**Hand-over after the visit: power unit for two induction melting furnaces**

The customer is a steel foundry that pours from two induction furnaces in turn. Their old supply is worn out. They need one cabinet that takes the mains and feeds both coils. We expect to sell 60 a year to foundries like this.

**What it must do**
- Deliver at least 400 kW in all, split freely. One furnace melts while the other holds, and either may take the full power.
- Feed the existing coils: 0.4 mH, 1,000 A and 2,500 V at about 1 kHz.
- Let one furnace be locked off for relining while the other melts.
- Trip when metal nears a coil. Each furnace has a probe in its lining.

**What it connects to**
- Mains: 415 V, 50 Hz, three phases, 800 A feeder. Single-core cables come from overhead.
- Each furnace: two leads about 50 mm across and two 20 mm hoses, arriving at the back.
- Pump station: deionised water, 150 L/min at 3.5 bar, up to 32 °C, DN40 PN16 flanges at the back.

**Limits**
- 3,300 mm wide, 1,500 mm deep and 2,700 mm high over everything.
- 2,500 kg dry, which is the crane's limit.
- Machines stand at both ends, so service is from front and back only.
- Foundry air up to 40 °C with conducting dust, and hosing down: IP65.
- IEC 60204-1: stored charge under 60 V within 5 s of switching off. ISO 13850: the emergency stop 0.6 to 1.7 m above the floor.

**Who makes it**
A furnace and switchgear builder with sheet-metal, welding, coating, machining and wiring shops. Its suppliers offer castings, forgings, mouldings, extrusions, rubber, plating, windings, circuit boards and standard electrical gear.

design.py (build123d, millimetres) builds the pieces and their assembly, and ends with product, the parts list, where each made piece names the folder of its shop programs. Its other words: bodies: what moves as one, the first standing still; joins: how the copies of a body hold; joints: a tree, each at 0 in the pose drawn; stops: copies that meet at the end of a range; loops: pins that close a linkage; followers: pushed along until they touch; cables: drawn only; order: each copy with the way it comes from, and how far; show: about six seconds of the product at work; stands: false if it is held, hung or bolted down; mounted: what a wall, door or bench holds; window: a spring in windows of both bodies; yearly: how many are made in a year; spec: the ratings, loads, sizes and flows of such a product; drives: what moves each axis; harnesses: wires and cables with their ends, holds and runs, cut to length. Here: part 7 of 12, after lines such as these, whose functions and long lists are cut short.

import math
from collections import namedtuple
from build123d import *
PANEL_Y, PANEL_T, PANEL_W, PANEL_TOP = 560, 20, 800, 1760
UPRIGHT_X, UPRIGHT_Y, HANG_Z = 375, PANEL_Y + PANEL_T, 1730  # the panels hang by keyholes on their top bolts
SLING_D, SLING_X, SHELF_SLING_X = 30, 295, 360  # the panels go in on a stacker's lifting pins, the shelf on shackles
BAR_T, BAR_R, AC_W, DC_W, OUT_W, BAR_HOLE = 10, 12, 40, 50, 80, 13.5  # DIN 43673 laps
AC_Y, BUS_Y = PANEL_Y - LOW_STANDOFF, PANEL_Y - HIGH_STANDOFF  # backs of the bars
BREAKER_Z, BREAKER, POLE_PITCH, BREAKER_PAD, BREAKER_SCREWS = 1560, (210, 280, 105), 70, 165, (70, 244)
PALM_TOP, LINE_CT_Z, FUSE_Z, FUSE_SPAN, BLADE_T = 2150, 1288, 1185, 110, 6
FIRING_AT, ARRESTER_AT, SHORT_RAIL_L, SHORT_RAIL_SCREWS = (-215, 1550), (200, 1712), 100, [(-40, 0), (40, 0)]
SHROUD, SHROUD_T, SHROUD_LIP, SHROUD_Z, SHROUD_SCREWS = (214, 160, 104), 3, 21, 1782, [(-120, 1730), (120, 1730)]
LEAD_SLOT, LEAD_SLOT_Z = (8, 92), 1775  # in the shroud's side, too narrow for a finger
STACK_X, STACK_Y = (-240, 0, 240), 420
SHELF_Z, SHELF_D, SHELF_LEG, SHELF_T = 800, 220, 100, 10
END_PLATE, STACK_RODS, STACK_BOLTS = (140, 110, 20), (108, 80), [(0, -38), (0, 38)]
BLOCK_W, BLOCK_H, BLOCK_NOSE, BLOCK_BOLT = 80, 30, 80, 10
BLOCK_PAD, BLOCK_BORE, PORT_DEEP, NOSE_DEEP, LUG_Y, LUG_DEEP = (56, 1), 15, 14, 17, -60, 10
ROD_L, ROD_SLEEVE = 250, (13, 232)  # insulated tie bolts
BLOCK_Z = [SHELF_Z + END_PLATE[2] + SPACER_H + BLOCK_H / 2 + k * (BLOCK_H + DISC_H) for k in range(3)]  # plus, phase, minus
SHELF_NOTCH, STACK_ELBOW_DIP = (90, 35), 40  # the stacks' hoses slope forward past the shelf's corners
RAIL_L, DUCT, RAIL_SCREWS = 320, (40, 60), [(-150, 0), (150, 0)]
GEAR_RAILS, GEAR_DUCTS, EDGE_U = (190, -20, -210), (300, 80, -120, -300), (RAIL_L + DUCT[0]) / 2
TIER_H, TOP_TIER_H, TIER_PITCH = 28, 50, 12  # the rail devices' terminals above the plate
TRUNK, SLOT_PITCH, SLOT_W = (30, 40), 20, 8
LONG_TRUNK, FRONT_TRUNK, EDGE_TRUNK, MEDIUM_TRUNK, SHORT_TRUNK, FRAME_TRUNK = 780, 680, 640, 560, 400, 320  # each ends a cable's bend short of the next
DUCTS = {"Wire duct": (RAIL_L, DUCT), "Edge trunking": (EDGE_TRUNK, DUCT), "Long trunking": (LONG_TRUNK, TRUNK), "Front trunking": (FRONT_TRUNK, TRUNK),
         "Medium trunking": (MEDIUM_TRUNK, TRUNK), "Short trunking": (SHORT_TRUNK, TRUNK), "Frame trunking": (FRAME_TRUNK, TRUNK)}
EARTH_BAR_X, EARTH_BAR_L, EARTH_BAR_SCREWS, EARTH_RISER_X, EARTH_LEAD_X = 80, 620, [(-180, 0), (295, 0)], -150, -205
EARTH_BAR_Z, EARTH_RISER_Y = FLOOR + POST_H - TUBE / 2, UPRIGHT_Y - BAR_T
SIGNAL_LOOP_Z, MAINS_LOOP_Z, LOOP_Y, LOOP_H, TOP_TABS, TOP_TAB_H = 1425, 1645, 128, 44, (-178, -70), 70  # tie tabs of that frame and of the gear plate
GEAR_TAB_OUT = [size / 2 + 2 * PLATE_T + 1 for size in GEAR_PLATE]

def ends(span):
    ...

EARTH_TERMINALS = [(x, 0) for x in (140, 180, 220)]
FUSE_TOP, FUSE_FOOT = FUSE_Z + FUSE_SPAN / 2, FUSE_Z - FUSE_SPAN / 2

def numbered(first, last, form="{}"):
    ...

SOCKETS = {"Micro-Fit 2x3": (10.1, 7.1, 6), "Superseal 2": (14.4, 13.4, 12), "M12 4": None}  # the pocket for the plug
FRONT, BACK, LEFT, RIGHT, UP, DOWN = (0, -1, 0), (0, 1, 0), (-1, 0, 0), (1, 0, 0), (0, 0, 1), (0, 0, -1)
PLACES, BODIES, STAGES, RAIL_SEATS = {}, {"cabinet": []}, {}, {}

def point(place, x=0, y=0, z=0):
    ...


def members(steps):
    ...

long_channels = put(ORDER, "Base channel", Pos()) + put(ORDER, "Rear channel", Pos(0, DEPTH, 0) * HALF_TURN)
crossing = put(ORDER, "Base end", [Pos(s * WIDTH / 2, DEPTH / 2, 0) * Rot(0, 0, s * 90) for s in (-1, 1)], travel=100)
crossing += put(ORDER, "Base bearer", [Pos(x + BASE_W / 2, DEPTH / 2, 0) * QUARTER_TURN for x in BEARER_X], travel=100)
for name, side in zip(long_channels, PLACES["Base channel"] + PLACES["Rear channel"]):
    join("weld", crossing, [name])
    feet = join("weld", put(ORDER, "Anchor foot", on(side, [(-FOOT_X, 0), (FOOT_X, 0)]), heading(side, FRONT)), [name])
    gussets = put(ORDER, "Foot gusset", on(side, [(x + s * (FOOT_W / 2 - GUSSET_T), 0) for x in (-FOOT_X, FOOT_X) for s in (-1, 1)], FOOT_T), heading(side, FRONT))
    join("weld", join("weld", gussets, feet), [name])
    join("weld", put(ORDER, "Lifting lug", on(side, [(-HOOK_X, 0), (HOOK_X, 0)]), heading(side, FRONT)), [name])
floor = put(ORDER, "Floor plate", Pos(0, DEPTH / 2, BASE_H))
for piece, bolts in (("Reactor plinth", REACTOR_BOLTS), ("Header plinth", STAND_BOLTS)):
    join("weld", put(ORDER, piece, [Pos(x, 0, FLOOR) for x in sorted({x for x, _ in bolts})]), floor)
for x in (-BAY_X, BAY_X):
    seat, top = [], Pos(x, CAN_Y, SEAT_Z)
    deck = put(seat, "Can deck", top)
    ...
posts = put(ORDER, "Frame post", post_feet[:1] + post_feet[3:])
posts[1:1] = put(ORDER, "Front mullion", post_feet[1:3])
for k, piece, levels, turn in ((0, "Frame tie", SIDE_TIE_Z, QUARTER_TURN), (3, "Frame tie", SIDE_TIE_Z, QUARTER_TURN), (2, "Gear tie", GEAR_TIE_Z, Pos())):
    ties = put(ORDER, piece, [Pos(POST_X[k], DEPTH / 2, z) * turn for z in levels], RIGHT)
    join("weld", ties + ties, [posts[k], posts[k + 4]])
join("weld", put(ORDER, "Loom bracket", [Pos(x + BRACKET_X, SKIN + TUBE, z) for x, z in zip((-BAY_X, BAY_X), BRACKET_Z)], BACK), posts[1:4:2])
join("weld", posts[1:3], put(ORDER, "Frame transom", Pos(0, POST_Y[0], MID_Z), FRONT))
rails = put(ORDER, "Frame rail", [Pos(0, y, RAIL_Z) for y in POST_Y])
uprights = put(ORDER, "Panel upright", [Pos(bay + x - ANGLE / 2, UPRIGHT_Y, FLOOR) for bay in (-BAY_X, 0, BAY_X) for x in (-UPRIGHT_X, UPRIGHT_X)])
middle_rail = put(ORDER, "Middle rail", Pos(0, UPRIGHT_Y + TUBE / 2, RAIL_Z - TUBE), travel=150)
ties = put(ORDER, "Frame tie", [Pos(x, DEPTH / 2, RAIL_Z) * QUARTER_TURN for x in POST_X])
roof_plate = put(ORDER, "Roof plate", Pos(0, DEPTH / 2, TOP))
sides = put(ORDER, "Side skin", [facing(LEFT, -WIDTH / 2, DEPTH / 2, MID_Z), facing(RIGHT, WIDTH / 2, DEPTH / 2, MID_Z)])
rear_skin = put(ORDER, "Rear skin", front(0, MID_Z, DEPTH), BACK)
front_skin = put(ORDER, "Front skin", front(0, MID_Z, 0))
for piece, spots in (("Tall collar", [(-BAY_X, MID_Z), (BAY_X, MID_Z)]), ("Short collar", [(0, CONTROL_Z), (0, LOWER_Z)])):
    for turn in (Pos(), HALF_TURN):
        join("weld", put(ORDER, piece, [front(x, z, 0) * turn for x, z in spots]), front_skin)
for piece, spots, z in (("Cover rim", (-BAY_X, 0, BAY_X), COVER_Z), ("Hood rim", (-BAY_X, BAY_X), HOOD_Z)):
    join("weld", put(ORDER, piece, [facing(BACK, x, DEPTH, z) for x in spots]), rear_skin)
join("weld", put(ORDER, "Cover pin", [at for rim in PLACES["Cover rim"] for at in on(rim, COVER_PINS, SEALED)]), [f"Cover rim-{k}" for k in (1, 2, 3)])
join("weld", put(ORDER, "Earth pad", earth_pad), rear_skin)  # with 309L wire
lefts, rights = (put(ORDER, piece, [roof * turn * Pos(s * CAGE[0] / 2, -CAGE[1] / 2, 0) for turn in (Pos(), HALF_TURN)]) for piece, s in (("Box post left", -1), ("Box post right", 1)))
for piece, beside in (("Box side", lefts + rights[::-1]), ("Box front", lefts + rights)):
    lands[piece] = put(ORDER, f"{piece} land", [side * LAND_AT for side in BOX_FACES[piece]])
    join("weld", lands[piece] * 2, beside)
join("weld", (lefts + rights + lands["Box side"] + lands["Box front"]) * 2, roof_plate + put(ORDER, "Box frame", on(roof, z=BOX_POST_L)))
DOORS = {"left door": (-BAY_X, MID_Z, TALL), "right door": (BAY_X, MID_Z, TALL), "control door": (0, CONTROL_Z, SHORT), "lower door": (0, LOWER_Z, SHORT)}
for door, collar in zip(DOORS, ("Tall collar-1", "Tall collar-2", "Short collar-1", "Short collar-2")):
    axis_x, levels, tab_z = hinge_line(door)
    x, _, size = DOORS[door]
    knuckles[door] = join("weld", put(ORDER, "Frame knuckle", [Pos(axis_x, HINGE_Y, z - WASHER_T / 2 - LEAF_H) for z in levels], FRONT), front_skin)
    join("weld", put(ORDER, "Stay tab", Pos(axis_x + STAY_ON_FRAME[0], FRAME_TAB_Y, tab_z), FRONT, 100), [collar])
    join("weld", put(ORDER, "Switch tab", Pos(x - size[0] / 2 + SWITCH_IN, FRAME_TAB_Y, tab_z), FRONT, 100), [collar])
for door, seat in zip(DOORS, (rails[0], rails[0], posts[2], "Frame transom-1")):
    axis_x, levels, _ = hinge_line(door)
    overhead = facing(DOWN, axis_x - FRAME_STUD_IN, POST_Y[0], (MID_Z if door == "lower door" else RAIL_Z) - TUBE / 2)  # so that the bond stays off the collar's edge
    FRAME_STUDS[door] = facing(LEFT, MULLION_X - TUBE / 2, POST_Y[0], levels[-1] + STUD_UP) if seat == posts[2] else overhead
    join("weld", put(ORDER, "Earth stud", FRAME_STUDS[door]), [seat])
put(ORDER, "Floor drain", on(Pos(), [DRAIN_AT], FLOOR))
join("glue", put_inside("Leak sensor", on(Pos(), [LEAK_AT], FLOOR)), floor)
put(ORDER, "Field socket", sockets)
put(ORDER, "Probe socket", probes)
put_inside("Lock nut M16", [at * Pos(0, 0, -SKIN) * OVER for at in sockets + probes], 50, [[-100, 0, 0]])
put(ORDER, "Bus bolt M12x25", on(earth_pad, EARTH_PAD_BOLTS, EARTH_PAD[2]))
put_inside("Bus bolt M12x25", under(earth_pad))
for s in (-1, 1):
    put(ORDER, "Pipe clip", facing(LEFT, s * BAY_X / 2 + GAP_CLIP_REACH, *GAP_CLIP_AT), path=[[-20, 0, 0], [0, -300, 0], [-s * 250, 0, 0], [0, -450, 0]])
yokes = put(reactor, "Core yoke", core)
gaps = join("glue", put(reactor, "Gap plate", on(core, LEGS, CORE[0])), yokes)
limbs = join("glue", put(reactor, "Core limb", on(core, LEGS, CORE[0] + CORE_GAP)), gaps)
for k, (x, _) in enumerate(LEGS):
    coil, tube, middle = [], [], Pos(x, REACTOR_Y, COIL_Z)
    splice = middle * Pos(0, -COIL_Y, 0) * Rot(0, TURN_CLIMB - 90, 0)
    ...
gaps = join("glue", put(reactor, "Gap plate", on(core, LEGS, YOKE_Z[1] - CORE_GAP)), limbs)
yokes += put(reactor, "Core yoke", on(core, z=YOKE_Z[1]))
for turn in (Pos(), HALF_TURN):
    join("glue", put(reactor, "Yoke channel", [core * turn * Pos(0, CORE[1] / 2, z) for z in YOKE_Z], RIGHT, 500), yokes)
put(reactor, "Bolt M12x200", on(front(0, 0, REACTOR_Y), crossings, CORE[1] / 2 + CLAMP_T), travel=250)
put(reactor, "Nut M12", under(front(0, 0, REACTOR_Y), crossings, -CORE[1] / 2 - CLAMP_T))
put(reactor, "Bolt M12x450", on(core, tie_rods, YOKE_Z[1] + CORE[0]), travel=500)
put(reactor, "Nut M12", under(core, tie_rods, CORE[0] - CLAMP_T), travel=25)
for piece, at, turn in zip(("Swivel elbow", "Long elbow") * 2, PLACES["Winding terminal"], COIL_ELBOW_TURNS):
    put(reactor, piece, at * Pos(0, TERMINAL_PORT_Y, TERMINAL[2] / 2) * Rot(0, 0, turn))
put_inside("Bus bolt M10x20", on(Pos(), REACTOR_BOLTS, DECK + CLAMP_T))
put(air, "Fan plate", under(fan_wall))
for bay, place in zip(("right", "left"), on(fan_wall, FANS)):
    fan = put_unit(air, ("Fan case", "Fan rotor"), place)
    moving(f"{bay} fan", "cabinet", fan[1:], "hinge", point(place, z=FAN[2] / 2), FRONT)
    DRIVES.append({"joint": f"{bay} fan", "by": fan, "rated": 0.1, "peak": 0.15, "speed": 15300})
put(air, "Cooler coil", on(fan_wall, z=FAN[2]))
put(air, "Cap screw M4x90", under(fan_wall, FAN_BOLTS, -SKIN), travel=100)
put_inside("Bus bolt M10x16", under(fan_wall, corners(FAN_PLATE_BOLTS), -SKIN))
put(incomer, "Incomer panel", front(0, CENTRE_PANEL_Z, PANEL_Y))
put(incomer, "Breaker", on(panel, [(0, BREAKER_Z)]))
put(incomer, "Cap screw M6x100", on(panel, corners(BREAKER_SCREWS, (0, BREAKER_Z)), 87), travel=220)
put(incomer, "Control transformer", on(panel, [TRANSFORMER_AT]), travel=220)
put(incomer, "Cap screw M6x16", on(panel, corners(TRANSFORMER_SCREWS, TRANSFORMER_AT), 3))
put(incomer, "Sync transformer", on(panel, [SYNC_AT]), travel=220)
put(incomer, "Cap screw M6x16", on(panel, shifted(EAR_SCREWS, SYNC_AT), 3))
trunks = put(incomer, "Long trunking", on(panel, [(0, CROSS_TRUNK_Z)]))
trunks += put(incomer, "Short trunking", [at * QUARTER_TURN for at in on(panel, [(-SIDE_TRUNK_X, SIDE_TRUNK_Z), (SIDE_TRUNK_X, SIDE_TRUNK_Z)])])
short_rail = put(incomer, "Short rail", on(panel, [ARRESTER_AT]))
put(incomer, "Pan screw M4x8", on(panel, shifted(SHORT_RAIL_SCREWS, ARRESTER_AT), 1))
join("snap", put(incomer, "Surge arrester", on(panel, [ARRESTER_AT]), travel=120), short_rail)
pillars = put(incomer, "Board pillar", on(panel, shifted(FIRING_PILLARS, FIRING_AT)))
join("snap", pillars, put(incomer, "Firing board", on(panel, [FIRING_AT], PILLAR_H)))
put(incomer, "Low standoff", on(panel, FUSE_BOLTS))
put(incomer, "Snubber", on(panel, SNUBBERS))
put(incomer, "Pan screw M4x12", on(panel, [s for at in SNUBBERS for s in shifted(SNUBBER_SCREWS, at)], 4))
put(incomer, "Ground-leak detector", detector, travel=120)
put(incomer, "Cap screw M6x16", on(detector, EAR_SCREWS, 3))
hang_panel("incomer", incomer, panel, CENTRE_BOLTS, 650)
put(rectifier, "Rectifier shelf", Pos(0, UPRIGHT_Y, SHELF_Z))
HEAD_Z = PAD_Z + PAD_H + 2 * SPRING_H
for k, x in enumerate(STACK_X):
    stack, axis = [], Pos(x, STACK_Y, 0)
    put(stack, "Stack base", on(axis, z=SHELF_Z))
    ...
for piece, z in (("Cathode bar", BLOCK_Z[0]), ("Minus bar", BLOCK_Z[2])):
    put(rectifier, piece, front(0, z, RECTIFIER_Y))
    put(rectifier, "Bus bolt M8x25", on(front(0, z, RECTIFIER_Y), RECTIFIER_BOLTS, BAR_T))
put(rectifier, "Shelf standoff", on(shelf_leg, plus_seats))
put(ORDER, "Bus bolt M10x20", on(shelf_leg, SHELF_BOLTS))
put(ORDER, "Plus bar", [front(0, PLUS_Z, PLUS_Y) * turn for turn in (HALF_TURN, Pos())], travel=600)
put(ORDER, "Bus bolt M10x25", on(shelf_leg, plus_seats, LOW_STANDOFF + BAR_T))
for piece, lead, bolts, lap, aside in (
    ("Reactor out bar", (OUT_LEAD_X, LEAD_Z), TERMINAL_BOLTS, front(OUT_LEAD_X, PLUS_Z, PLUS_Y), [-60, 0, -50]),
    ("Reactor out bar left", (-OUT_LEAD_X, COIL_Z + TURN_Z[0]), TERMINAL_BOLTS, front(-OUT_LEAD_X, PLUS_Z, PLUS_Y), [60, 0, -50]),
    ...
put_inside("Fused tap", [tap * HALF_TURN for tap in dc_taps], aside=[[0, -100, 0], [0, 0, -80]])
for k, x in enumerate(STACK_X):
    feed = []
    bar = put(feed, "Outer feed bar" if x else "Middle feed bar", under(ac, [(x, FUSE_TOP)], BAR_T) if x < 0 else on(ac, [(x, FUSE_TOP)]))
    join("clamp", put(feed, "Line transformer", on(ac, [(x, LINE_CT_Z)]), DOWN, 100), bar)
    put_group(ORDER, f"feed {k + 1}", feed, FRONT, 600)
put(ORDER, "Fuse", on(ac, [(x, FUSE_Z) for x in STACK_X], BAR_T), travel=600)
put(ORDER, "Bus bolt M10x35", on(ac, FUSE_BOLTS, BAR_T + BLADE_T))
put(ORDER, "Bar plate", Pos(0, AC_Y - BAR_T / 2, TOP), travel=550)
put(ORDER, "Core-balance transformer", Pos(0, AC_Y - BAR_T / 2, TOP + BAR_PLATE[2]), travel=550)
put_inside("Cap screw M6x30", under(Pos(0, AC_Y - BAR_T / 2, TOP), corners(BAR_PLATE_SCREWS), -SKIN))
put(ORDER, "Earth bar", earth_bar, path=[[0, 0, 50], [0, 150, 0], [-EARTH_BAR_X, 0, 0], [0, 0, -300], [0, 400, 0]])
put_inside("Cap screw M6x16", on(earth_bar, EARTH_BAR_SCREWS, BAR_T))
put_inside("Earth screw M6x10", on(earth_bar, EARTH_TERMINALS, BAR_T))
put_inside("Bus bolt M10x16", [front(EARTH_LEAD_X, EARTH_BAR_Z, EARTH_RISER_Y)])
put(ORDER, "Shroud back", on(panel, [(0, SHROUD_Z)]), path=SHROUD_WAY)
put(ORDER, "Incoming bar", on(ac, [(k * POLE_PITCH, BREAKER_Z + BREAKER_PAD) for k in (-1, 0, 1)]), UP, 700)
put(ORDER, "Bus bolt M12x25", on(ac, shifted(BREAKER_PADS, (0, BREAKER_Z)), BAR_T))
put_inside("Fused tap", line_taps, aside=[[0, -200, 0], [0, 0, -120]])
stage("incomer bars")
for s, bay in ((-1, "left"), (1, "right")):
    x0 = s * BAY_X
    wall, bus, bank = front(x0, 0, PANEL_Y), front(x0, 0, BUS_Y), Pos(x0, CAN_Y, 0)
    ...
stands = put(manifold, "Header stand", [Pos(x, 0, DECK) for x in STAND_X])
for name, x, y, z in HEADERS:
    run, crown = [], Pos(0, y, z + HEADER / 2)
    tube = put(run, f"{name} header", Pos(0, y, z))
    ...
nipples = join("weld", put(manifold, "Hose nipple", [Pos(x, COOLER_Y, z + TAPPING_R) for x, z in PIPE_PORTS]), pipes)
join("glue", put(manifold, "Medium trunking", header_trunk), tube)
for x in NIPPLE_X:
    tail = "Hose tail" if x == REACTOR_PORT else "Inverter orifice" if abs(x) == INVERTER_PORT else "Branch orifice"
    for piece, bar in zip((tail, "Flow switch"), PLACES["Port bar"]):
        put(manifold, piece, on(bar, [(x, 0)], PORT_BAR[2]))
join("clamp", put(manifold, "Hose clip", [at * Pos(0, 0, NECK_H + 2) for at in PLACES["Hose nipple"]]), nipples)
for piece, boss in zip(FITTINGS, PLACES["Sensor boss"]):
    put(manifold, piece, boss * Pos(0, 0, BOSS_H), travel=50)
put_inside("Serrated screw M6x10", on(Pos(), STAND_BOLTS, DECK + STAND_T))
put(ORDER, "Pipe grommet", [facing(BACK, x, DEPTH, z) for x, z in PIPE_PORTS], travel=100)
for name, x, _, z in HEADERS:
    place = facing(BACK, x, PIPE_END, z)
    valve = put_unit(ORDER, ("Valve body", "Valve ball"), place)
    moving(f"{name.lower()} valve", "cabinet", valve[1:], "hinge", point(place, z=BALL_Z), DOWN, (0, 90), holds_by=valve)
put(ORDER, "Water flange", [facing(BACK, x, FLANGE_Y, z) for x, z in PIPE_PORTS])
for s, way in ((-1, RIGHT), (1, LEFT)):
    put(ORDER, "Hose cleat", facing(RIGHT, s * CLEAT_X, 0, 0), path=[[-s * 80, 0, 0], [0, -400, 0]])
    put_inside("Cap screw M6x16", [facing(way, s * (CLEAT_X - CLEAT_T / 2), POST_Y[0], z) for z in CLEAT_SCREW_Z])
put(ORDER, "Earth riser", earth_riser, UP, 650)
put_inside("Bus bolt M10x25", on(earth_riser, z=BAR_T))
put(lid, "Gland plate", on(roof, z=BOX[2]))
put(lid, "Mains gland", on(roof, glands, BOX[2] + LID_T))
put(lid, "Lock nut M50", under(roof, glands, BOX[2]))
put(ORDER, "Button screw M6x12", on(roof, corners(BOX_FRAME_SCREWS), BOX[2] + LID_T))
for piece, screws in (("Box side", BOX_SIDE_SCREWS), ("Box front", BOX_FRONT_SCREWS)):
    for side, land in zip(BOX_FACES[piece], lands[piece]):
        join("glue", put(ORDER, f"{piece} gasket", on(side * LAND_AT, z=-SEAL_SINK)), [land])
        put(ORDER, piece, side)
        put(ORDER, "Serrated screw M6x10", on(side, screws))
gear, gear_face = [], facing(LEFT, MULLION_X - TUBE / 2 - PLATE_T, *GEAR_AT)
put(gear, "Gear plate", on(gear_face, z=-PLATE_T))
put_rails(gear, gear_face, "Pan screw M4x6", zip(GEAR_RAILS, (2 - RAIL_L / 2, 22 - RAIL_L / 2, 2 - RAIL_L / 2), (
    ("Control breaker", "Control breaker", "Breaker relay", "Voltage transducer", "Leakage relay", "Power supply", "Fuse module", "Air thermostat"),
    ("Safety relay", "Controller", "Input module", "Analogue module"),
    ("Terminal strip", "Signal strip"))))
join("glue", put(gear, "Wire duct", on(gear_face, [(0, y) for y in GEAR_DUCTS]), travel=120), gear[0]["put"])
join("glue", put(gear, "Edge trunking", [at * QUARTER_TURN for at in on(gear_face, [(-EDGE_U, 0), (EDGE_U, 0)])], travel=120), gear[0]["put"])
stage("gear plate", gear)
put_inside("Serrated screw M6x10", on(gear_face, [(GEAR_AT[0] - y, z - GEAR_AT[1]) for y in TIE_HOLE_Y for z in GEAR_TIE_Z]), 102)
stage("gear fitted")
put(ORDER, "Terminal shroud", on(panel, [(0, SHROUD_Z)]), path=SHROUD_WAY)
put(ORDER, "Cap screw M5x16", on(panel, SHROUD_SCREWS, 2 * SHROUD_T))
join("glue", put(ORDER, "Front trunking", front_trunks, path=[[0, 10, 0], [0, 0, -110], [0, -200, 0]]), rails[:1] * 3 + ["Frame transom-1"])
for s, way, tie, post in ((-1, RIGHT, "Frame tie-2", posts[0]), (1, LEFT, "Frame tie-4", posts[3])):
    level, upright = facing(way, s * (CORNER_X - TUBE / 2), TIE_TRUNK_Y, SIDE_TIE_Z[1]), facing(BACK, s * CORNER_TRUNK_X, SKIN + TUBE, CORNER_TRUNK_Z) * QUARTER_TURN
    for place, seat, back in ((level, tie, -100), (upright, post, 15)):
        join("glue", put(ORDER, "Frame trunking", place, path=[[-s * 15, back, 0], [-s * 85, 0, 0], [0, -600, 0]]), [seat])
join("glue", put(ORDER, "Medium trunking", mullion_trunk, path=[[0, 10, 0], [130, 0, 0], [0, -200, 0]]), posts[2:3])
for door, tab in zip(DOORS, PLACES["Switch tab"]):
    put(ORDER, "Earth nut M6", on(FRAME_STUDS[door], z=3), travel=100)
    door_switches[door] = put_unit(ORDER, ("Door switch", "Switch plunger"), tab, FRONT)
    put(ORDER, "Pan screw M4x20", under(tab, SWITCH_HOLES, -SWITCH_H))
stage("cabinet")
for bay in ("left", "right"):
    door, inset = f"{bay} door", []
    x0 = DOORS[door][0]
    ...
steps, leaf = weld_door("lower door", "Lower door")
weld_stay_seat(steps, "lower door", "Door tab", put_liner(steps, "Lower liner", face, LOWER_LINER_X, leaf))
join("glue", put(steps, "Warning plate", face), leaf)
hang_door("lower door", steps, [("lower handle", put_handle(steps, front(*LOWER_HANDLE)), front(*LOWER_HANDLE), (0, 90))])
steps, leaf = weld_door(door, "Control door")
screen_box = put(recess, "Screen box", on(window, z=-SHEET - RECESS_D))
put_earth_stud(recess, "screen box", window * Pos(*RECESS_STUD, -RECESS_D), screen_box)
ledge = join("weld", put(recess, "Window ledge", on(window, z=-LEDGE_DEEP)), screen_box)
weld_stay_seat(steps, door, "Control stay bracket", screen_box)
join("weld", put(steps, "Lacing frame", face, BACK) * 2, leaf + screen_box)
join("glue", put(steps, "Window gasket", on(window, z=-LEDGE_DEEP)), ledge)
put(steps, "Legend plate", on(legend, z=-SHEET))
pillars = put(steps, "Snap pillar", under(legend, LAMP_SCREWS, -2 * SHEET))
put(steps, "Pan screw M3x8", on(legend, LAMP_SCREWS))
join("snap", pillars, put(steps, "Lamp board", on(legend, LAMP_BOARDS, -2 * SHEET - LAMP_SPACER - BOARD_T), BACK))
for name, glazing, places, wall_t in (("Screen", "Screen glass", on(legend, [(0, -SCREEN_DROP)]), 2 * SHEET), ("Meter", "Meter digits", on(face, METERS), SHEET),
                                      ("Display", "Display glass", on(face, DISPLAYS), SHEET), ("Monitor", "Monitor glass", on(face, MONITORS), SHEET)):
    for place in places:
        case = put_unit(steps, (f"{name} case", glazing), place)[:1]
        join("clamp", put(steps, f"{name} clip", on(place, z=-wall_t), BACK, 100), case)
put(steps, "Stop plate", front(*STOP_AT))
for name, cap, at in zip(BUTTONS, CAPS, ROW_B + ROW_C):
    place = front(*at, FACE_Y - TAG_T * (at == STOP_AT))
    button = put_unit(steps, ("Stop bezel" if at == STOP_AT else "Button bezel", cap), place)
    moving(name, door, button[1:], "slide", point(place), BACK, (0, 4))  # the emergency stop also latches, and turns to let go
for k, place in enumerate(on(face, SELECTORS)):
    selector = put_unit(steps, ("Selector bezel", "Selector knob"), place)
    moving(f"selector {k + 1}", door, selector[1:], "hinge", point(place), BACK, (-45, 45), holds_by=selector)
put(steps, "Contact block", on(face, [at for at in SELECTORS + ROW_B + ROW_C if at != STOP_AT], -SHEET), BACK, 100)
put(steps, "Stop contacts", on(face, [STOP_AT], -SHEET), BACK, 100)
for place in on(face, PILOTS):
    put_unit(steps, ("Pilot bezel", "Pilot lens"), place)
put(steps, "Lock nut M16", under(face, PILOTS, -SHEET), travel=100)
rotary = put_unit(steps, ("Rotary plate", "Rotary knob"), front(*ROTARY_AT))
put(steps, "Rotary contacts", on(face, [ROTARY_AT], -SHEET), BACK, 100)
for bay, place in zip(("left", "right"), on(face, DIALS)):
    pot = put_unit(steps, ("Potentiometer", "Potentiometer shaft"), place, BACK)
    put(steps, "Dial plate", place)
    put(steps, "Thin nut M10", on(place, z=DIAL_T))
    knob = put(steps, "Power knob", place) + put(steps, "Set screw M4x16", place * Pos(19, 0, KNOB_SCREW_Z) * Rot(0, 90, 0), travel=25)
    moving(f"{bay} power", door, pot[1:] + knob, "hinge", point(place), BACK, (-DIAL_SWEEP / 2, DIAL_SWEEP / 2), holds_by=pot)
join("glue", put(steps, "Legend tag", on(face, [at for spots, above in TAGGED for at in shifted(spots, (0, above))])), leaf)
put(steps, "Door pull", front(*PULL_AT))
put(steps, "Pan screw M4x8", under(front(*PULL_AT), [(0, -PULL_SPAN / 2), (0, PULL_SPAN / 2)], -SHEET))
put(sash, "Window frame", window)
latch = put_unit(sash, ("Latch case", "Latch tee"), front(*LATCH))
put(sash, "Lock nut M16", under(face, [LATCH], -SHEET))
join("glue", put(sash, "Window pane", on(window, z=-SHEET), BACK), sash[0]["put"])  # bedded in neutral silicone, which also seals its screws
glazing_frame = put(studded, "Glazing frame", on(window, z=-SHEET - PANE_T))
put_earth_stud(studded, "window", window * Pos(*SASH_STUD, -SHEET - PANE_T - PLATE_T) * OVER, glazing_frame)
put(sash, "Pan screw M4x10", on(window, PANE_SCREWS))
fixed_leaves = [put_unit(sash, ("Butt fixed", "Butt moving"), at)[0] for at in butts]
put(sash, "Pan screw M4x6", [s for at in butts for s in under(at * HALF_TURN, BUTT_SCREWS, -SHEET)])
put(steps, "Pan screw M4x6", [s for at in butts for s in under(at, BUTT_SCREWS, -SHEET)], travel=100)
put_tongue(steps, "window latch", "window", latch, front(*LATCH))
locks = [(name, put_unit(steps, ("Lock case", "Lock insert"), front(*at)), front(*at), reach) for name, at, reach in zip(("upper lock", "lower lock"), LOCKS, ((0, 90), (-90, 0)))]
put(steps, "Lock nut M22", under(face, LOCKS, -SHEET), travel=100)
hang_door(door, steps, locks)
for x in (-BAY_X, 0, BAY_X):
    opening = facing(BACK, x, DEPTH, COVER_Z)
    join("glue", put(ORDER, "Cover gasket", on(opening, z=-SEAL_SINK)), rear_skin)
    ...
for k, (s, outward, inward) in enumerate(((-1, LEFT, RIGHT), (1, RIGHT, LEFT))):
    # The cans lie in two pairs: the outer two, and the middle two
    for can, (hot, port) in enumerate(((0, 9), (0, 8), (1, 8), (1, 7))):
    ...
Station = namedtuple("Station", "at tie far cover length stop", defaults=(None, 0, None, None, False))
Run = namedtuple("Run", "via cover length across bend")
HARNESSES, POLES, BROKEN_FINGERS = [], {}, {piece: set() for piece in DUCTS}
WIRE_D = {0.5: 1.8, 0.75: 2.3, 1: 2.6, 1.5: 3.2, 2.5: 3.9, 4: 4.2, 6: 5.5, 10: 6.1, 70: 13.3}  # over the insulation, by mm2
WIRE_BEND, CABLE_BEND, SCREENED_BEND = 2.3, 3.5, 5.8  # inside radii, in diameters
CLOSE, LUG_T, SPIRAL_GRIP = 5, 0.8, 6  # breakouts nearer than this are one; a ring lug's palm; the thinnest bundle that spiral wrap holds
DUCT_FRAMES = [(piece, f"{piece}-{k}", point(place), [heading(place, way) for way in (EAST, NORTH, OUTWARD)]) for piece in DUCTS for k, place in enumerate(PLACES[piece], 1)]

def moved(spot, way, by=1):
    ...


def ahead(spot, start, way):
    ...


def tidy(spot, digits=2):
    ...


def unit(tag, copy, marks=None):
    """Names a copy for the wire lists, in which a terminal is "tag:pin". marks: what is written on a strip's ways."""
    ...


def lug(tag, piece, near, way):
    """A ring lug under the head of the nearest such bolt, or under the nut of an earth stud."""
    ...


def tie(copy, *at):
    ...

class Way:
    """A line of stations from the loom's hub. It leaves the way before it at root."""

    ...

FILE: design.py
class Loom:
    def __init__(self, name, after, inner=False):
        """inner: it lands on the upper side of the terminal strips."""
        self.harness = {"name": name, "after": STAGES[after], "ends": {}, "holds": {}, "runs": [], "wires": [], "cables": []}
        self.inner, self.members, self.hubs, self.ways, self.runs = inner, [], [], [], []
        self.names, self.poles, self.landed, self.later, self.spots = {}, {}, {}, {}, {}

    def land(self, stop, cable=None, beside=()):
        """The ends and poles of "tag:pin pin ...". Close clamps share an end; on a rail, those of one cable or of one slot of the duct."""
        tag, _, marks = stop.partition(":")
        for mark in marks.split():
            if (tag, mark) not in self.landed:
                pole = POLES[tag][mark][0 if self.inner else -1]
                alone, railed = mark if pole.block.pitch > 10 else "", pole.copy in RAIL_SEATS
                key = (tag, id(pole.block), alone or railed and (cable or slot_before(pole.copy, pole.at)[0]))
                group = f"group {1 + sum(other[0] == tag for other in self.names)}" if railed or tag in self.poles else ""
                name = self.names.setdefault(key, f"{tag} {pole.block.name or alone or group}".strip())
                name = f"{tag} {mark}" if name in beside else name
                self.poles.setdefault(name, []).append(pole)
                self.landed[tag, mark] = name, pole
        return [self.landed[tag, mark] for mark in marks.split()]

    def wires(self, size, amps, nets, *stops):
        """One wire for each net, from stop to stop."""
        for one, other in zip(stops, stops[1:]):
            starts = self.land(one)
            for net, (a, p), (b, q) in zip(nets.split(), starts, self.land(other, beside=dict(starts)), strict=True):
                self.harness["wires"].append([net_between(net, p, q), f"{a}.{p.pin}", f"{b}.{q.pin}", size, amps])
                self.members.append(({a, b}, WIRE_D[float(size.split()[0])], WIRE_BEND))

    def cable(self, cable, amps, nets, one, other):
        (kind, d, colours), (starts, goals) = cable, (self.land(stop, one) for stop in (one, other))
        loads = amps if isinstance(amps, tuple) else [amps * (colour not in ("screen", "green-yellow")) for colour in colours.split()]
        cores = [[net_between(net, p, q), p.pin, q.pin, colour, load] for net, (_, p), (_, q), colour, load in zip(nets.split(), starts, goals, colours.split(), loads, strict=True)]
        self.harness["cables"].append({"kind": kind, "d": d, "from": starts[0][0], "to": goals[0][0], "cores": cores})
        self.members.append(({starts[0][0], goals[0][0]}, d, SCREENED_BEND if "screened" in kind else CABLE_BEND))
        if starts[0][1].block.by == "lead":  # it comes with its unit, so it is landed in the cabinet
            self.later[goals[0][0]] = {}

    def land_later(self, after, *stops):
        """These ends hang loose until that stage."""
        self.later.update({self.land(stop)[0][0]: {"after": STAGES[after]} for stop in stops})

    def mouth(self, stop):
        """The middle of the end that holds this terminal."""
        return self.middle(self.land(stop)[0][0])

    def middle(self, name):
        return tuple(sum(axis) / len(axis) for axis in zip(*(pole.at for pole in self.poles[name])))

    def start(self, hub):
        """Begins a tree at a spot, a tie or a terminal."""
        end = self.land(hub)[0][0] if isinstance(hub, str) else None
        self.ways = [Way([hub if isinstance(hub, Station) else Station(self.middle(end) if end else tuple(hub))])]
        self.hubs.append((end, self.ways[0]))
        return self.ways[0].stations[0].at

    def way(self, *course, cover=None):
        """Branches off the nearest way, by corners and ties. A word changes the cover; a number is a slack length to the next tie or end."""
        first, hub = course[0].at if isinstance(course[0], Station) else course[0], self.ways[0]
        choices = [(round(math.dist(first, hub.stations[0].at), 2), 0, hub)] + [(off, far, way) for way in self.ways for off, far, _ in way.nearest(first)]
        _, root, parent = min(choices, key=lambda choice: choice[0])
        stations, length = [s for s in parent.stations if s.far < root + 0.01], None
        if root > stations[-1].far + 0.01:
            stations.append(parent.station(root)[0])
        for item in course:
            if isinstance(item, str):
                stations[-1], cover = stations[-1]._replace(stop=True), item or None
            elif isinstance(item, (int, float)):
                length = item
            else:
                item = item if isinstance(item, Station) else Station(tuple(item))
                if (step := math.dist(item.at, stations[-1].at)) > 0.01:
                    stations.append(item._replace(far=stations[-1].far + step, cover=cover, length=length))
                length = None if item.tie else length
        self.ways.append(Way(stations, root))
        parent.branches.append(self.ways[-1])
        return self.ways[-1]

    def lead(self, stop, *course, cover=None):
        """A way that ends on a terminal."""
        self.way(*course, self.mouth(stop), cover=cover).end = self.land(stop)[0][0]

    def link(self, one, other, *course, cover=None):
        """A run of its own from terminal to terminal."""
        tree = self.ways
        self.lead(other, self.start(one), *course, cover=cover)
        self.ways = tree

    def bundle(self, ends):
        """How thick the branch to these ends is, and the radius of its middle line in a bend."""
        sizes, bends = zip(*[(d, d * bend) for pair, d, bend in self.members if len(pair & ends) == 1] or [(0, 0)])
        across = min(1.2 * math.hypot(*sizes), sum(sizes))
        return across, max(bends) + across / 2 + 1

    def stub(self, name):
        """Leads an end straight out to the way that passes before it; thin wires from a rail take the nearest slot."""
        pole, (across, bend) = self.poles[name][0], self.bundle({name})
        at = moved(self.middle(name), pole.block.face.z_dir, pole.block.by.startswith("ring") * (across / 2 + LUG_T))
        out, slot = pole.block.exit or tuple(pole.block.face.z_dir), slot_before(pole.copy, at)[1] if pole.copy in RAIL_SEATS and across < SLOT_W - 3 and bend < 12 else at
        (_, far, foot), way = min(((choice, way) for way in self.ways for choice in way.nearest(slot) if ahead(choice[2], at, out) > 12), key=lambda pair: pair[0])
        reach, corner = max(ahead(foot, at, out), bend), max([0] + [s.far for s in way.stations if s.far < far and (s.tie or s.stop or s in dict(way.bends()))])
        course = [moved(slot, out, max(21, reach - 32)), moved(at, out, 10)] if math.dist(slot, at) > 1 else [moved(at, out, reach)]
        if len(course) == 1 and 0.01 < math.dist(course[0], foot) < 2 * bend:  # it changes its lane on the way there
            foot = way.station(far - 2.2 * bend if far - corner > 4.4 * bend else corner)[0].at
        cover = way.station(far)[0].cover
        self.way(foot, *course, at, cover=None if cover == SPIRAL and across < SPIRAL_GRIP else cover).end = name
        self.ways.pop()

    def hold(self, station, along):
        name = f"{'tie' if station.tie else 'wrap' if station.stop else 'fork'} {len(self.harness['holds']) + 1}"
        self.harness["holds"][name] = {**({"tie": station.tie} if station.tie else {}), "at": tidy(station.at), "along": tidy(along, 4)}
        self.spots[name] = station.at
        return name

    def advance(self, way, start, done, far, ends):
        """Lays the runs along a way, past its ties and the ends of its covers, to a breakout or to its end."""
        goals, last = [s for s in way.stations[:-1] if (s.tie or s.stop) and done < s.far <= far + CLOSE], way.stations[-1]
        if far > (goals[-1].far if goals else done) + CLOSE:
            goals.append(last if far == last.far else way.station(far)[0])
        for goal in goals:
            name = way.end if goal is last else self.hold(goal, way.station(goal.far)[1])
            spots = [tidy(s.at) for s, _ in way.bends() if done < s.far < goal.far]
            self.runs.append(Run([start, *spots, name], goal.cover, goal.length, *self.bundle(ends)))
            start, done = name, goal.far
        return start, done

    def breakout(self, way, branch):
        """How far from the hub a branch parts: one bend before it turns off, on a straight, at a tie or well clear of it, and not before one that it passes."""
        far, (across, bend) = branch.root - self.bundle(branch.ends())[1], self.bundle(way.ends())
        for middle, room in sorted([(s.far, bend * tangent) for s, tangent in way.bends()] + [(s.far, 2.2 * across + 14) for s in way.stations if s.tie])[::-1]:
            if abs(far - middle) < room:
                far = middle - room
        return max([far] + [s.far for s in way.stations if (s.tie or s.stop) and s.far < branch.root + 0.01])

    def follow(self, way, start, done):
        branches = sorted(((self.breakout(way, branch), branch) for branch in way.branches if branch.ends()), key=lambda fork: fork[0])
        ends, onward = way.ends(), None if way.end else branches.pop()[1]
        for far, branch in branches:
            start, done = self.advance(way, start, done, far, ends)
            self.follow(branch, start, done)
            ends -= branch.ends()
        if onward:
            self.follow(onward, start, done)
        else:
            self.advance(way, start, done, way.stations[-1].far, ends)

    def finish(self):
        led = {name for end, way in self.hubs for name in (end, *way.ends())}
        for name, poles in self.poles.items():
            when = self.later.get(name, {"after": STAGES["gear plate"]} if poles[0].copy in members(gear) else {})
            self.harness["ends"][name], self.spots[name] = wire_end(poles, self.middle(name)) | when, self.middle(name)
            if name not in led:
                self.stub(name)
        for end, way in self.hubs:
            hub = end or self.hold(way.stations[0], next(branch for branch in way.branches if branch.ends()).station(0)[1])
            self.follow(way, hub, 0)
            pair = [run for run in self.runs if run.via[0] == hub]
            if hub.startswith("fork") and len(pair) == 2 and pair[0].cover == pair[1].cover:  # nothing parts here: one run
                pair[0].via[:] = pair[0].via[:0:-1] + pair[1].via[1:]
                self.runs.remove(pair[1])
                del self.harness["holds"][hub]
        for via, cover, length, across, bend in self.runs:
            course = [self.spots[via[0]], *via[1:-1], self.spots[via[-1]]]
            run = {"via": [via[0], length, *via[1:]]} if length else {"via": via, "dressed": True, "in": duct_of(course)}
            self.harness["runs"].append({key: value for key, value in (*run.items(), ("cover", cover)) if value})
            break_fingers(course, across, bend)
        HARNESSES.append({key: value for key, value in self.harness.items() if value})


def net_between(net, one, other):
    """A board has its own names for the nets at its plugs."""
    return ">".join(dict.fromkeys((one.net or net, other.net or net)))

def wire_end(poles, at):
    copy, (by, face, _, _, exit, name, _) = poles[0].copy, poles[0].block
    end, angled = {"on": copy, "by": by, "at": tidy(at), "out": tidy(face.z_dir)}, {"exit": exit} if exit else {}
    if by == "board":
        return {"board": copy, "ref": name, "keyed": "coding pegs, and a printed marker", **angled}
    if by in SOCKETS:
        return {**end, "row": tidy(face.y_dir if exit else face.x_dir), **angled}
    if by.startswith("ring"):
        return {**end, "out": exit, "row": tidy(face.z_dir), "pins": {poles[0].pin: tidy(at)}}
    return {**end, "pins": {pole.pin: tidy(pole.at) for pole in poles}, "fitted_in_place": by == "ferrule"}


def slot_before(copy, spot):
    """The number of the duct's slot nearest to a rail device's terminal, and the terminal moved in line with it."""
    (origin, along), last = RAIL_SEATS[copy], RAIL_L // 2 // SLOT_PITCH - 1
    number = min(max(round(ahead(spot, origin, along) / SLOT_PITCH), -last), last)
    return number, moved(spot, along, SLOT_PITCH * number - ahead(spot, origin, along))


def duct_legs(course):
    """The legs of a course in the frame of each duct that it comes near."""
    for piece, copy, origin, axes in DUCT_FRAMES:
        if math.dist(course[0], origin) < DUCTS[piece][0] / 2 + 60 + sum(map(math.dist, course, course[1:])):
            local = [[ahead(spot, origin, axis) for axis in axes] for spot in course]
            yield from ((piece, copy, a, b) for a, b in zip(local, local[1:]))


def duct_of(course):
    """The duct that holds most of a course, if one does. The short tails to the terminals are bent by hand."""
    held = {}
    for piece, copy, a, b in duct_legs(course):
        (length, (width, height)), enters, leaves = DUCTS[piece], 0, 1
        for u, v, low, high in zip(a, b, (-length / 2, -width / 2, 0), (length / 2, width / 2, height)):
            first, second = sorted((wall - u) / (v - u or 1e-9) for wall in (low, high))
            enters, leaves = max(enters, first), min(leaves, second)
        held[copy] = held.get(copy, 0) + max(leaves - enters, 0) * math.dist(a, b)
    return next((copy for copy in held if held[copy] > 25 + 0.47 * sum(map(math.dist, course, course[1:]))), None)


def break_fingers(course, across, bend):
    """Notes the ducts' fingers that stand in the way of a bundle."""
    room = (across + SLOT_PITCH - SLOT_W) / 2 + max(bend - 15, 0) / 2
    for piece, _, a, b in duct_legs(course):
        length, (width, height) = DUCTS[piece]
        for side in (-1, 1):
            if (a[1] - side * width / 2) * (b[1] - side * width / 2) < 0:
                u, _, up = moved(a, moved(b, a, -1), (side * width / 2 - a[1]) / (b[1] - a[1]))
                fingers = [SLOT_PITCH * (round(u / SLOT_PITCH) + k - 1.5) for k in range(4)]
                BROKEN_FINGERS[piece] |= {(side, x) for x in fingers if 0 < up < height and abs(x) < length / 2 and abs(x - u) < room}


# ======== Wiring
# IEC 60204-1 colours: black power, red 230 V, light blue neutral, dark blue 24 V, blue-white 0 V, orange where it stays live; the stop and trip chains are yellow.
# Every wire is fine-stranded and marked at both ends. Where a chain goes on from a clamp, its two wires share a twin ferrule.

SIGNAL, CHAIN, RETURN, PLUS, MINUS = "0.5 mm2 dark blue", "0.5 mm2 yellow", "0.5 mm2 blue-white", "0.75 mm2 dark blue", "0.75 mm2 blue-white"
LINE, NEUTRAL, PHASE, ALWAYS_LIVE = "1.5 mm2 red", "1.5 mm2 light blue", "1.5 mm2 black 600 V", "1.5 mm2 orange 600 V"
FLEX, SILICONE, LINK_GRADE = " flex", " silicone", " silicone 1000 V"
BUS_PAIR, SCREENED_PAIR = ("2x0.25 twisted pair", 4.2, "white brown"), ("2x0.25 screened twisted pair", 4.7, "white brown screen")
CT_PAIR, SCREENED_CT_PAIR = ("2x0.75 twisted pair", 5.6, "white brown"), ("2x0.5 screened twisted pair", 5.5, "white brown screen")
GATE_PAIR, HV_LEAD = ("2x0.5 PTFE twisted pair, 1000 V", 4.2, "white red"), ("1x1.0 silicone cable, 10 kV", 5, "red")
KNOB_CABLE, SCREENED_QUAD = ("3x0.25 screened cable", 4.8, "white green brown screen"), ("4x0.25 screened cable", 5.3, "brown white blue black")
QUAD, LEAK_CABLE = ("4x0.34 cable", 5.2, "brown white blue black"), ("3x0.25 cable", 4.3, "brown blue black")
FURNACE_CABLE, DETECTOR_CABLE = ("7x0.25 cable", 5.9, "white brown green yellow grey pink blue"), ("6x0.25 cable", 5.6, "brown white green yellow grey pink")
PUMP_CABLE, FAN_CABLE = ("2x0.25 cable", 4.2, "white brown"), ("3x0.75 cable", 5.7, "brown blue green-yellow")
SUPPLY_CABLE, LIGHT_QUAD = ("2x0.75 cable", 5.4, "brown blue"), ("4x0.25 cable", 4.4, "brown white blue black")
SPIRAL, SLEEVE, GLASS_SLEEVE, LIVE_SLEEVE, BARE = "spiral", "sleeve", "white sleeve", "orange sleeve", ""
DRIVER_BUS = (("+15V", "violet", 0.8), ("GND", "grey", 0.8), ("LEG_A_LINE", "brown", 0.02), ("LEG_B_LINE", "white", 0.02), ("FAULT_IN", "blue", 0.01))
SIDES = (("L", "left", -1), ("R", "right", 1))


def earth(mm2):
    return f"{mm2} mm2 green-yellow"


def each(form, names):
    return " ".join(form.format(name) for name in names.split())


def on_panel(x, z, high):
    return x, PANEL_Y - high, z


def on_gear(u, v, high):
    return tuple(point(gear_face, u, v, high))


def gear_lane(edge, shift, high, level):
    """A spot in the gear plate's front (1) or rear (-1) trunking. Each loom keeps a lane: so far outward of the middle, so high above the plate."""
    return on_gear(edge * (EDGE_U + shift), level, high)


def gear_ways(loom, edge, shift, high, level):
    """From that spot up and down the trunking, and along each duct."""
    for end in (1, -1):
        loom.way(gear_lane(edge, shift, high, level), gear_lane(edge, shift, high, end * EDGE_TRUNK / 2))
    for v in GEAR_DUCTS:
        loom.way(gear_lane(edge, shift, high, v - shift), on_gear(-edge * RAIL_L / 2, v - shift, high))


def hanging(length, one, other, low):
    """A slack length that hangs in a U from one tie to another."""
    (a, b, _), (c, d, _), r = one.at, other.at, math.dist(one.at[:2], other.at[:2]) / 2
    return [one.at, length, (a, b, low + r), ((a + c) / 2, (b + d) / 2, low), (c, d, low + r), other]


# ---- Terminal strips. The plate's own wires land above, all that leaves it below
# X1, 415 and 230 V: combs bridge L1 to L3 and N1 to N3, and T_N to PE0, which earths the neutral; the PE ways grip the rail
# X2, 24 V: bridges join the three tiers' A, B and S ways, and 0V ways that are neighbours
STOP_STATIONS = ("CD", "LD", "RD", "BD", "LF", "RF")  # after the emergency stop: control, left, right and bottom door, left and right furnace
FURNACE_WAYS, BAY_WAYS = "11 12 21 22 COM FLOW HEAT", "A B S 24V ENABLE OK OK_COM 0V ENABLE_0V COIL_0V HOLD COM DISCHARGE ISOLATOR CHOPPER TRIP_IN TRIP_OUT"
DETECTOR_WAYS, CONTACT_PAIRS = "D_24V D_0V D_TRIP_IN D_TRIP_OUT D_COM GROUND_LEAK", "11 12 21 22"
X1_WAYS = ". T_1 T_2 T_L T_N PE0 ON OFF L3 N3 PE3 L1 N1 PE1 L2 N2 PE2 PE4 L_PE R_PE"
X2_WAYS = " ".join((
    each("RF_{}", FURNACE_WAYS), ". . PUMP_1 PUMP_2 . .", each("R_{}", BAY_WAYS), ". . . . . .",
    each("LF_{}", FURNACE_WAYS), DETECTOR_WAYS, each("L_{}", BAY_WAYS), ". .", each("LD_{}", CONTACT_PAIRS),
    "PULSE F_24V F_0V UV_0V UV CHECK_1 CHECK_2 HOLD_24V HOLD Q_COM CLOSED . . F_A F_B F_S W_COM FLOW_OK . . W_24V W_0V WET .",
    *[each(door + "_{}", CONTACT_PAIRS) for door in ("RD", "BD", "CD")]))
TUB_WAYS = "PE2 PE 24V 0V . A B S ENABLE ENABLE_0V OK_COM OK . CT_1 CT_2 CT_S . VT_1 VT_2 VT_S"  # the PE ways and those of the transformers' screens grip the rail
CABINET_INPUTS = "CLOSED GROUND_LEAK FLOW_OK WET " + each("{0}F_FLOW {0}F_HEAT {0}_OK {0}_DISCHARGE {0}_ISOLATOR {0}_CHOPPER", "L R")


def stop_nets(station):
    k = STOP_STATIONS.index(station) + 1
    return f"STOP_A{k} STOP_A{k + 1} STOP_B{k} STOP_B{k + 1}"


def door_switch(loom, station, door):
    unit(f"{door} switch", f"Door switch-{list(DOORS).index(door) + 1}")
    loom.cable(QUAD, 0.05, stop_nets(station), f"{door} switch:{CONTACT_PAIRS}", "X2:" + each(station + "_{}", CONTACT_PAIRS))


unit("X1", "Terminal strip-1", X1_WAYS)
unit("X2", "Signal strip-1", X2_WAYS)
unit("Q2", "Control breaker-2")
for tag, piece in {"Q1": "Control breaker", "relay": "Breaker relay", "transducer": "Voltage transducer", "leakage": "Leakage relay", "supply": "Power supply",
                   "fuses": "Fuse module", "thermostat": "Air thermostat", "safety": "Safety relay", "PLC": "Controller", "inputs": "Input module",
                   "analogue": "Analogue module", "breaker": "Breaker", "transformer": "Control transformer", "sync": "Sync transformer", "arrester": "Surge arrester",
                   "core balance": "Core-balance transformer", "firing": "Firing board", "detector": "Ground-leak detector", "switch": "Rotary contacts",
                   "stop": "Stop contacts", "screen": "Screen case", "pressure": "Pressure sensor", "flow": "Flow sensor", "leak": "Leak sensor"}.items():
    unit(tag, f"{piece}-1")

# ---- Gear plate, wired at the bench: 230 V keeps to the rear trunking, 24 V to the front one
loom, lane = Loom("Gear plate 230 V", "gear plate", inner=True), (-1, 9, 30, 0)
for size, net, course in ((LINE, "T_L", "X1:T_L Q2:1"), (NEUTRAL, "T_N", "X1:T_N Q2:3"), (LINE, "L", "Q2:2 X1:L1"), (NEUTRAL, "N", "Q2:4 X1:N1")):
    loom.wires(size, 2.2, net, *course.split())
loom.wires(LINE, 1.3, "L", "X1:L2", "supply:L")
loom.wires(NEUTRAL, 1.3, "N", "X1:N2", "supply:N")
loom.wires(earth(2.5), 0, "PE", "X1:PE2", "supply:PE")
loom.wires(LINE, 0.8, "L CLOSE OPEN", "X1:L3 ON OFF", "relay:11 14 12")
loom.start(gear_lane(*lane))
gear_ways(loom, *lane)
loom.finish()

# Fuses: 1 PLC, 2 inputs' contacts, 3 safety circuits, 4 door instruments, 5 firing board, 6 and 7 gate supplies, 8 furnaces' switches and leak sensor
loom, lane = Loom("Gear plate 24 V", "gear plate", inner=True), (1, -9, 42, 0)
loom.wires("2.5 mm2 dark blue", 10, "+24V", "supply:P", "fuses:P")
loom.wires("2.5 mm2 blue-white", 10, "0V", "supply:M", "fuses:M")
loom.wires(earth(2.5), 0, "0V>PE", "supply:M2", "X1:R_PE")
for amps, net, course in (
    (0.5, "PLC", "1a PLC:P"), (0.3, "PLC", "1b analogue:P PLC:1L"), (0.2, "INPUTS", "2b thermostat:1 leakage:21 safety:41 " + each("X2:{}", "Q_COM D_COM W_COM L_OK_COM R_OK_COM L_COM R_COM")),
    (0.8, "SAFETY", "3a safety:A1 X2:HOLD_24V X2:D_24V"), (0.9, "SAFETY", "3b leakage:A1 leakage:11"), (0.3, "FIRING", "5a X2:F_24V"),
    (1, "L", "6a X2:L_24V"), (1, "R", "7a X2:R_24V"), (0.05, "FIELD", "8a X2:LF_COM X2:RF_COM"), (0.05, "FIELD", "8b X2:W_24V"),
):
    loom.wires(PLUS, amps, f"+24V_{net}", *f"fuses:{course}".split())
for amps, course in ((0.5, "1m PLC:M"), (0.2, "1n analogue:M"), (0.1, "2m inputs:M"), (0.05, "2n relay:A2"), (0.2, "3m safety:A2"), (0.1, "3n leakage:A2"),
                     (1, "5m X2:F_0V"), (1.2, "6m X2:L_0V"), (1.2, "7m X2:R_0V"), (0.2, "8m X2:D_0V"), (0.05, "8n X2:W_0V")):
    loom.wires(MINUS, amps, "0V", *f"fuses:{course}".split())
for k, course in enumerate(("leakage:14 X2:D_TRIP_IN", "X2:D_TRIP_OUT X2:L_TRIP_IN", "X2:L_TRIP_OUT X2:R_TRIP_IN", "X2:R_TRIP_OUT safety:13 safety:23 safety:33"), 1):
    loom.wires(CHAIN, 0.8, f"TRIP_{k}", *course.split())
for k, (before, after) in enumerate(zip(STOP_STATIONS, (*STOP_STATIONS[1:], None)), 2):
    loom.wires(CHAIN, 0.05, f"STOP_A{k} STOP_B{k}", f"X2:{before}_12 {before}_22", f"X2:{after}_11 {after}_21" if after else "safety:S12 S22")
loom.wires(CHAIN, 0.5, "UV PULSE", "safety:14 24", "X2:UV PULSE")
loom.wires(CHAIN, 0.01, "ENABLE", "safety:34", "X2:L_ENABLE", "X2:R_ENABLE")
loom.wires(CHAIN, 0.05, "CHECK_1 CHECK_2", "safety:S33 S34", "X2:CHECK_1 CHECK_2")
loom.wires(SIGNAL, 0.4, "HOLD", "X2:HOLD", "X2:L_HOLD", "X2:R_HOLD")
loom.wires(SIGNAL, 0.01, CABINET_INPUTS, f"X2:{CABINET_INPUTS}", "inputs:" + numbered(1, 16, "I{}"))
for net, course in (("AIR_OK", "thermostat:2 PLC:I22"), ("LEAKAGE", "leakage:24 PLC:I23"), ("STOPPED", "safety:42 PLC:I24"), ("BREAKER_RELAY", "PLC:Q3 relay:A1")):
    loom.wires(SIGNAL, 0.02, net, *course.split())
loom.wires(SIGNAL, 0.1, "PUMP_1 PUMP_2", "PLC:2L Q9", "X2:PUMP_1 PUMP_2")
loom.cable(SCREENED_PAIR, 0.05, "BUS_A BUS_B BUS_0V", "PLC:A2 B2 S2", "X2:F_A F_B F_S")
loom.start(gear_lane(*lane))
gear_ways(loom, *lane)
loom.finish()

# ---- Leads at mains or link potential: each is double-insulated by its sleeve, or runs free of everything else
loom = Loom("Line taps", "gear fitted")
for k in (1, 2):
    unit(f"L{k + 1} tap", f"Fused tap-{k + 2}")
    loom.wires(ALWAYS_LIVE, 1.2, f"TAP_{k}", f"L{k + 1} tap:1", f"Q1:{2 * k - 1}")
held = tie("Gear plate-1", *on_gear(TOP_TABS[0], GEAR_TAB_OUT[1] + 4, TOP_TAB_H))

hub, (x, y, z), (_, tap_y, _) = loom.start(held), point(PLACES["Control breaker"][0], z=TOP_TIER_H), loom.mouth("L2 tap:1")
loom.way(hub, moved(hub, LEFT, 30), (ARRESTER_AT[0], tap_y, LEAD_SLOT_Z), (0, tap_y, LEAD_SLOT_Z), cover=LIVE_SLEEVE)
loom.way(hub, (x, hub[1], hub[2]), (x, y, hub[2]), (x, y, z + 80), cover=LIVE_SLEEVE)
for pole in ("Q1:1", "Q1:3"):
    loom.lead(pole, (x, y, z + 80), moved(loom.mouth(pole), UP, 14))
loom.finish()

loom = Loom("Arrester leads", "incomer bars")
for k, x in enumerate((-POLE_PITCH, 0, POLE_PITCH), 1):
    lug(f"L{k} bar", "Bus bolt M12x25", (x, AC_Y, BREAKER_Z + BREAKER_PAD), UP)
    loom.wires("6 mm2 black 1000 V", 0, f"L{k}", f"L{k} bar:1", f"arrester:L{k}")
    (u, v, _), face, y = loom.mouth(f"arrester:L{k}"), AC_Y - BAR_T - 3, AC_Y - BAR_T - 3 - 8 * (3 - k)
    loom.link(f"L{k} bar:1", f"arrester:L{k}", (x, face, LEAD_SLOT_Z - 28), (x, y, LEAD_SLOT_Z), (SHROUD[0] / 2 + 20, y, LEAD_SLOT_Z), (u, v, SHROUD_Z))
EARTH_SCREWS = [(EARTH_BAR_X + x, EARTH_RISER_Y - 3, EARTH_BAR_Z) for x, _ in EARTH_TERMINALS]
lug("earth bar", "Earth screw M6x10", EARTH_SCREWS[0], UP)
loom.wires(earth(6), 0, "PE", "earth bar:1", "arrester:PE")
loom.link("earth bar:1", "arrester:PE", moved(EARTH_SCREWS[0], UP, 28), (*loom.mouth("arrester:PE")[:2], EARTH_BAR_Z + 28))
loom.finish()

loom, z = Loom("Sync leads", "incomer bars"), BREAKER_Z - BREAKER_PAD - 28
loom.wires("2.5 mm2 black" + LINK_GRADE, 0.02, numbered(1, 3, "L{}_SWITCHED"), "breaker:T1 T2 T3", "sync:L1 L2 L3")
hub, (x, y, _) = loom.start("sync:L1"), loom.mouth("breaker:T1")
loom.way(hub, moved(hub, DOWN, 12), (hub[0], y, z), (x, y, z), cover=GLASS_SLEEVE)
for k in (1, 2, 3):
    loom.lead(f"breaker:T{k}", (loom.mouth(f"breaker:T{k}")[0], y, z), cover=GLASS_SLEEVE)
loom.finish()

loom, lane = Loom("Link voltage leads", "cabinet"), (-1, 9, 46, -EDGE_TRUNK / 2)
for k, (tag, colour, pole) in enumerate((("plus", "red", "HP"), ("minus", "black", "HM")), 1):
    unit(f"{tag} tap", f"Fused tap-{k}")
    loom.wires(f"1 mm2 {colour}" + LINK_GRADE, 0.01, f"LINK_{tag.upper()}", f"{tag} tap:1", f"transducer:{pole}")
x, y, z = hub = loom.start(gear_lane(*lane))
u, v, w = loom.mouth("plus tap:1")
edge, nose = (PANEL_W / 2 + SHELF_SLING_X + SLING_D / 2) / 2, UPRIGHT_Y - SHELF_D + SHELF_NOTCH[1] - 18
round_shelf = [(edge, y, SHELF_Z + 3), tie("Rectifier shelf-1", edge, STACK_Y, SHELF_Z + 3), (edge, nose, SHELF_Z + 3), (edge, nose, w + 28), (u, v, w + 28)]
loom.lead("plus tap:1", hub, (x, y, z - 90), *round_shelf, cover=GLASS_SLEEVE)
u, v, w = loom.mouth("minus tap:1")
loom.lead("minus tap:1", (x, y, w + 45), (x, v, w + 45), (u, v, w + 45), cover=GLASS_SLEEVE)
top = gear_lane(*lane[:3], GEAR_DUCTS[0] - 9)
loom.way(hub, top, moved(top, FRONT, RAIL_L / 2), cover=GLASS_SLEEVE)
loom.finish()

ROD_X, ROD_Y, ROD_R = STACK_RODS[0] / 2, STACK_RODS[1] / 2, ROD_SLEEVE[0] / 2
for k, x in enumerate(STACK_X):
    loom = Loom(f"Snubber {k + 1} leads", f"stack {k + 1}")
    unit("snubber", f"Snubber-{k + 1}")
    lug("phase", "Bus bolt M10x35", (x, AC_Y, FUSE_FOOT), DOWN)
    for tag, z, way in (("plus", BLOCK_Z[0], UP), ("minus", BLOCK_Z[2], DOWN)):
        lug(tag, "Pan screw M4x8", (x - BLOCK_W / 2, STACK_Y + LUG_Y, z), way)
    for net, pole, tag in (("DC_PLUS", "K", "plus"), (f"PHASE_{k + 1}", "AC", "phase"), ("DC_MINUS", "A", "minus")):
        loom.wires("1.5 mm2 black" + LINK_GRADE, 1, net, f"snubber:{pole}", f"{tag}:1")
    loom.land_later("incomer bars", "snubber:AC", "phase:1")
    (u, v, _), (a, b), z = loom.start("snubber:AC"), (x - ROD_X, STACK_Y - ROD_Y - ROD_R - 3), HEAD_Z - 14
    held = [tie(f"Tie bolt-{4 * k + 1}", a, b, level) for level in (BLOCK_Z[2] + 20, BLOCK_Z[1])]
    loom.way((u, v, z), (u, b, z), (a, b, z), *held, (a, b, BLOCK_Z[0]))
    loom.lead("phase:1", (u, v, FUSE_FOOT - 30), *[(across, AC_Y - BAR_T - BLADE_T - 2, FUSE_FOOT - 30) for across in (x - AC_W, x)])
    for tag, z in (("plus", BLOCK_Z[0] + 26), ("minus", BLOCK_Z[2] - 26)):
        loom.lead(f"{tag}:1", (a, b, z), (x - BLOCK_W / 2 - 2, STACK_Y + LUG_Y, z))
    loom.finish()

# The gate pairs stand at mains potential: they are tied to the panel, and only cross the trunking
loom = Loom("Gate leads", "incomer bars")
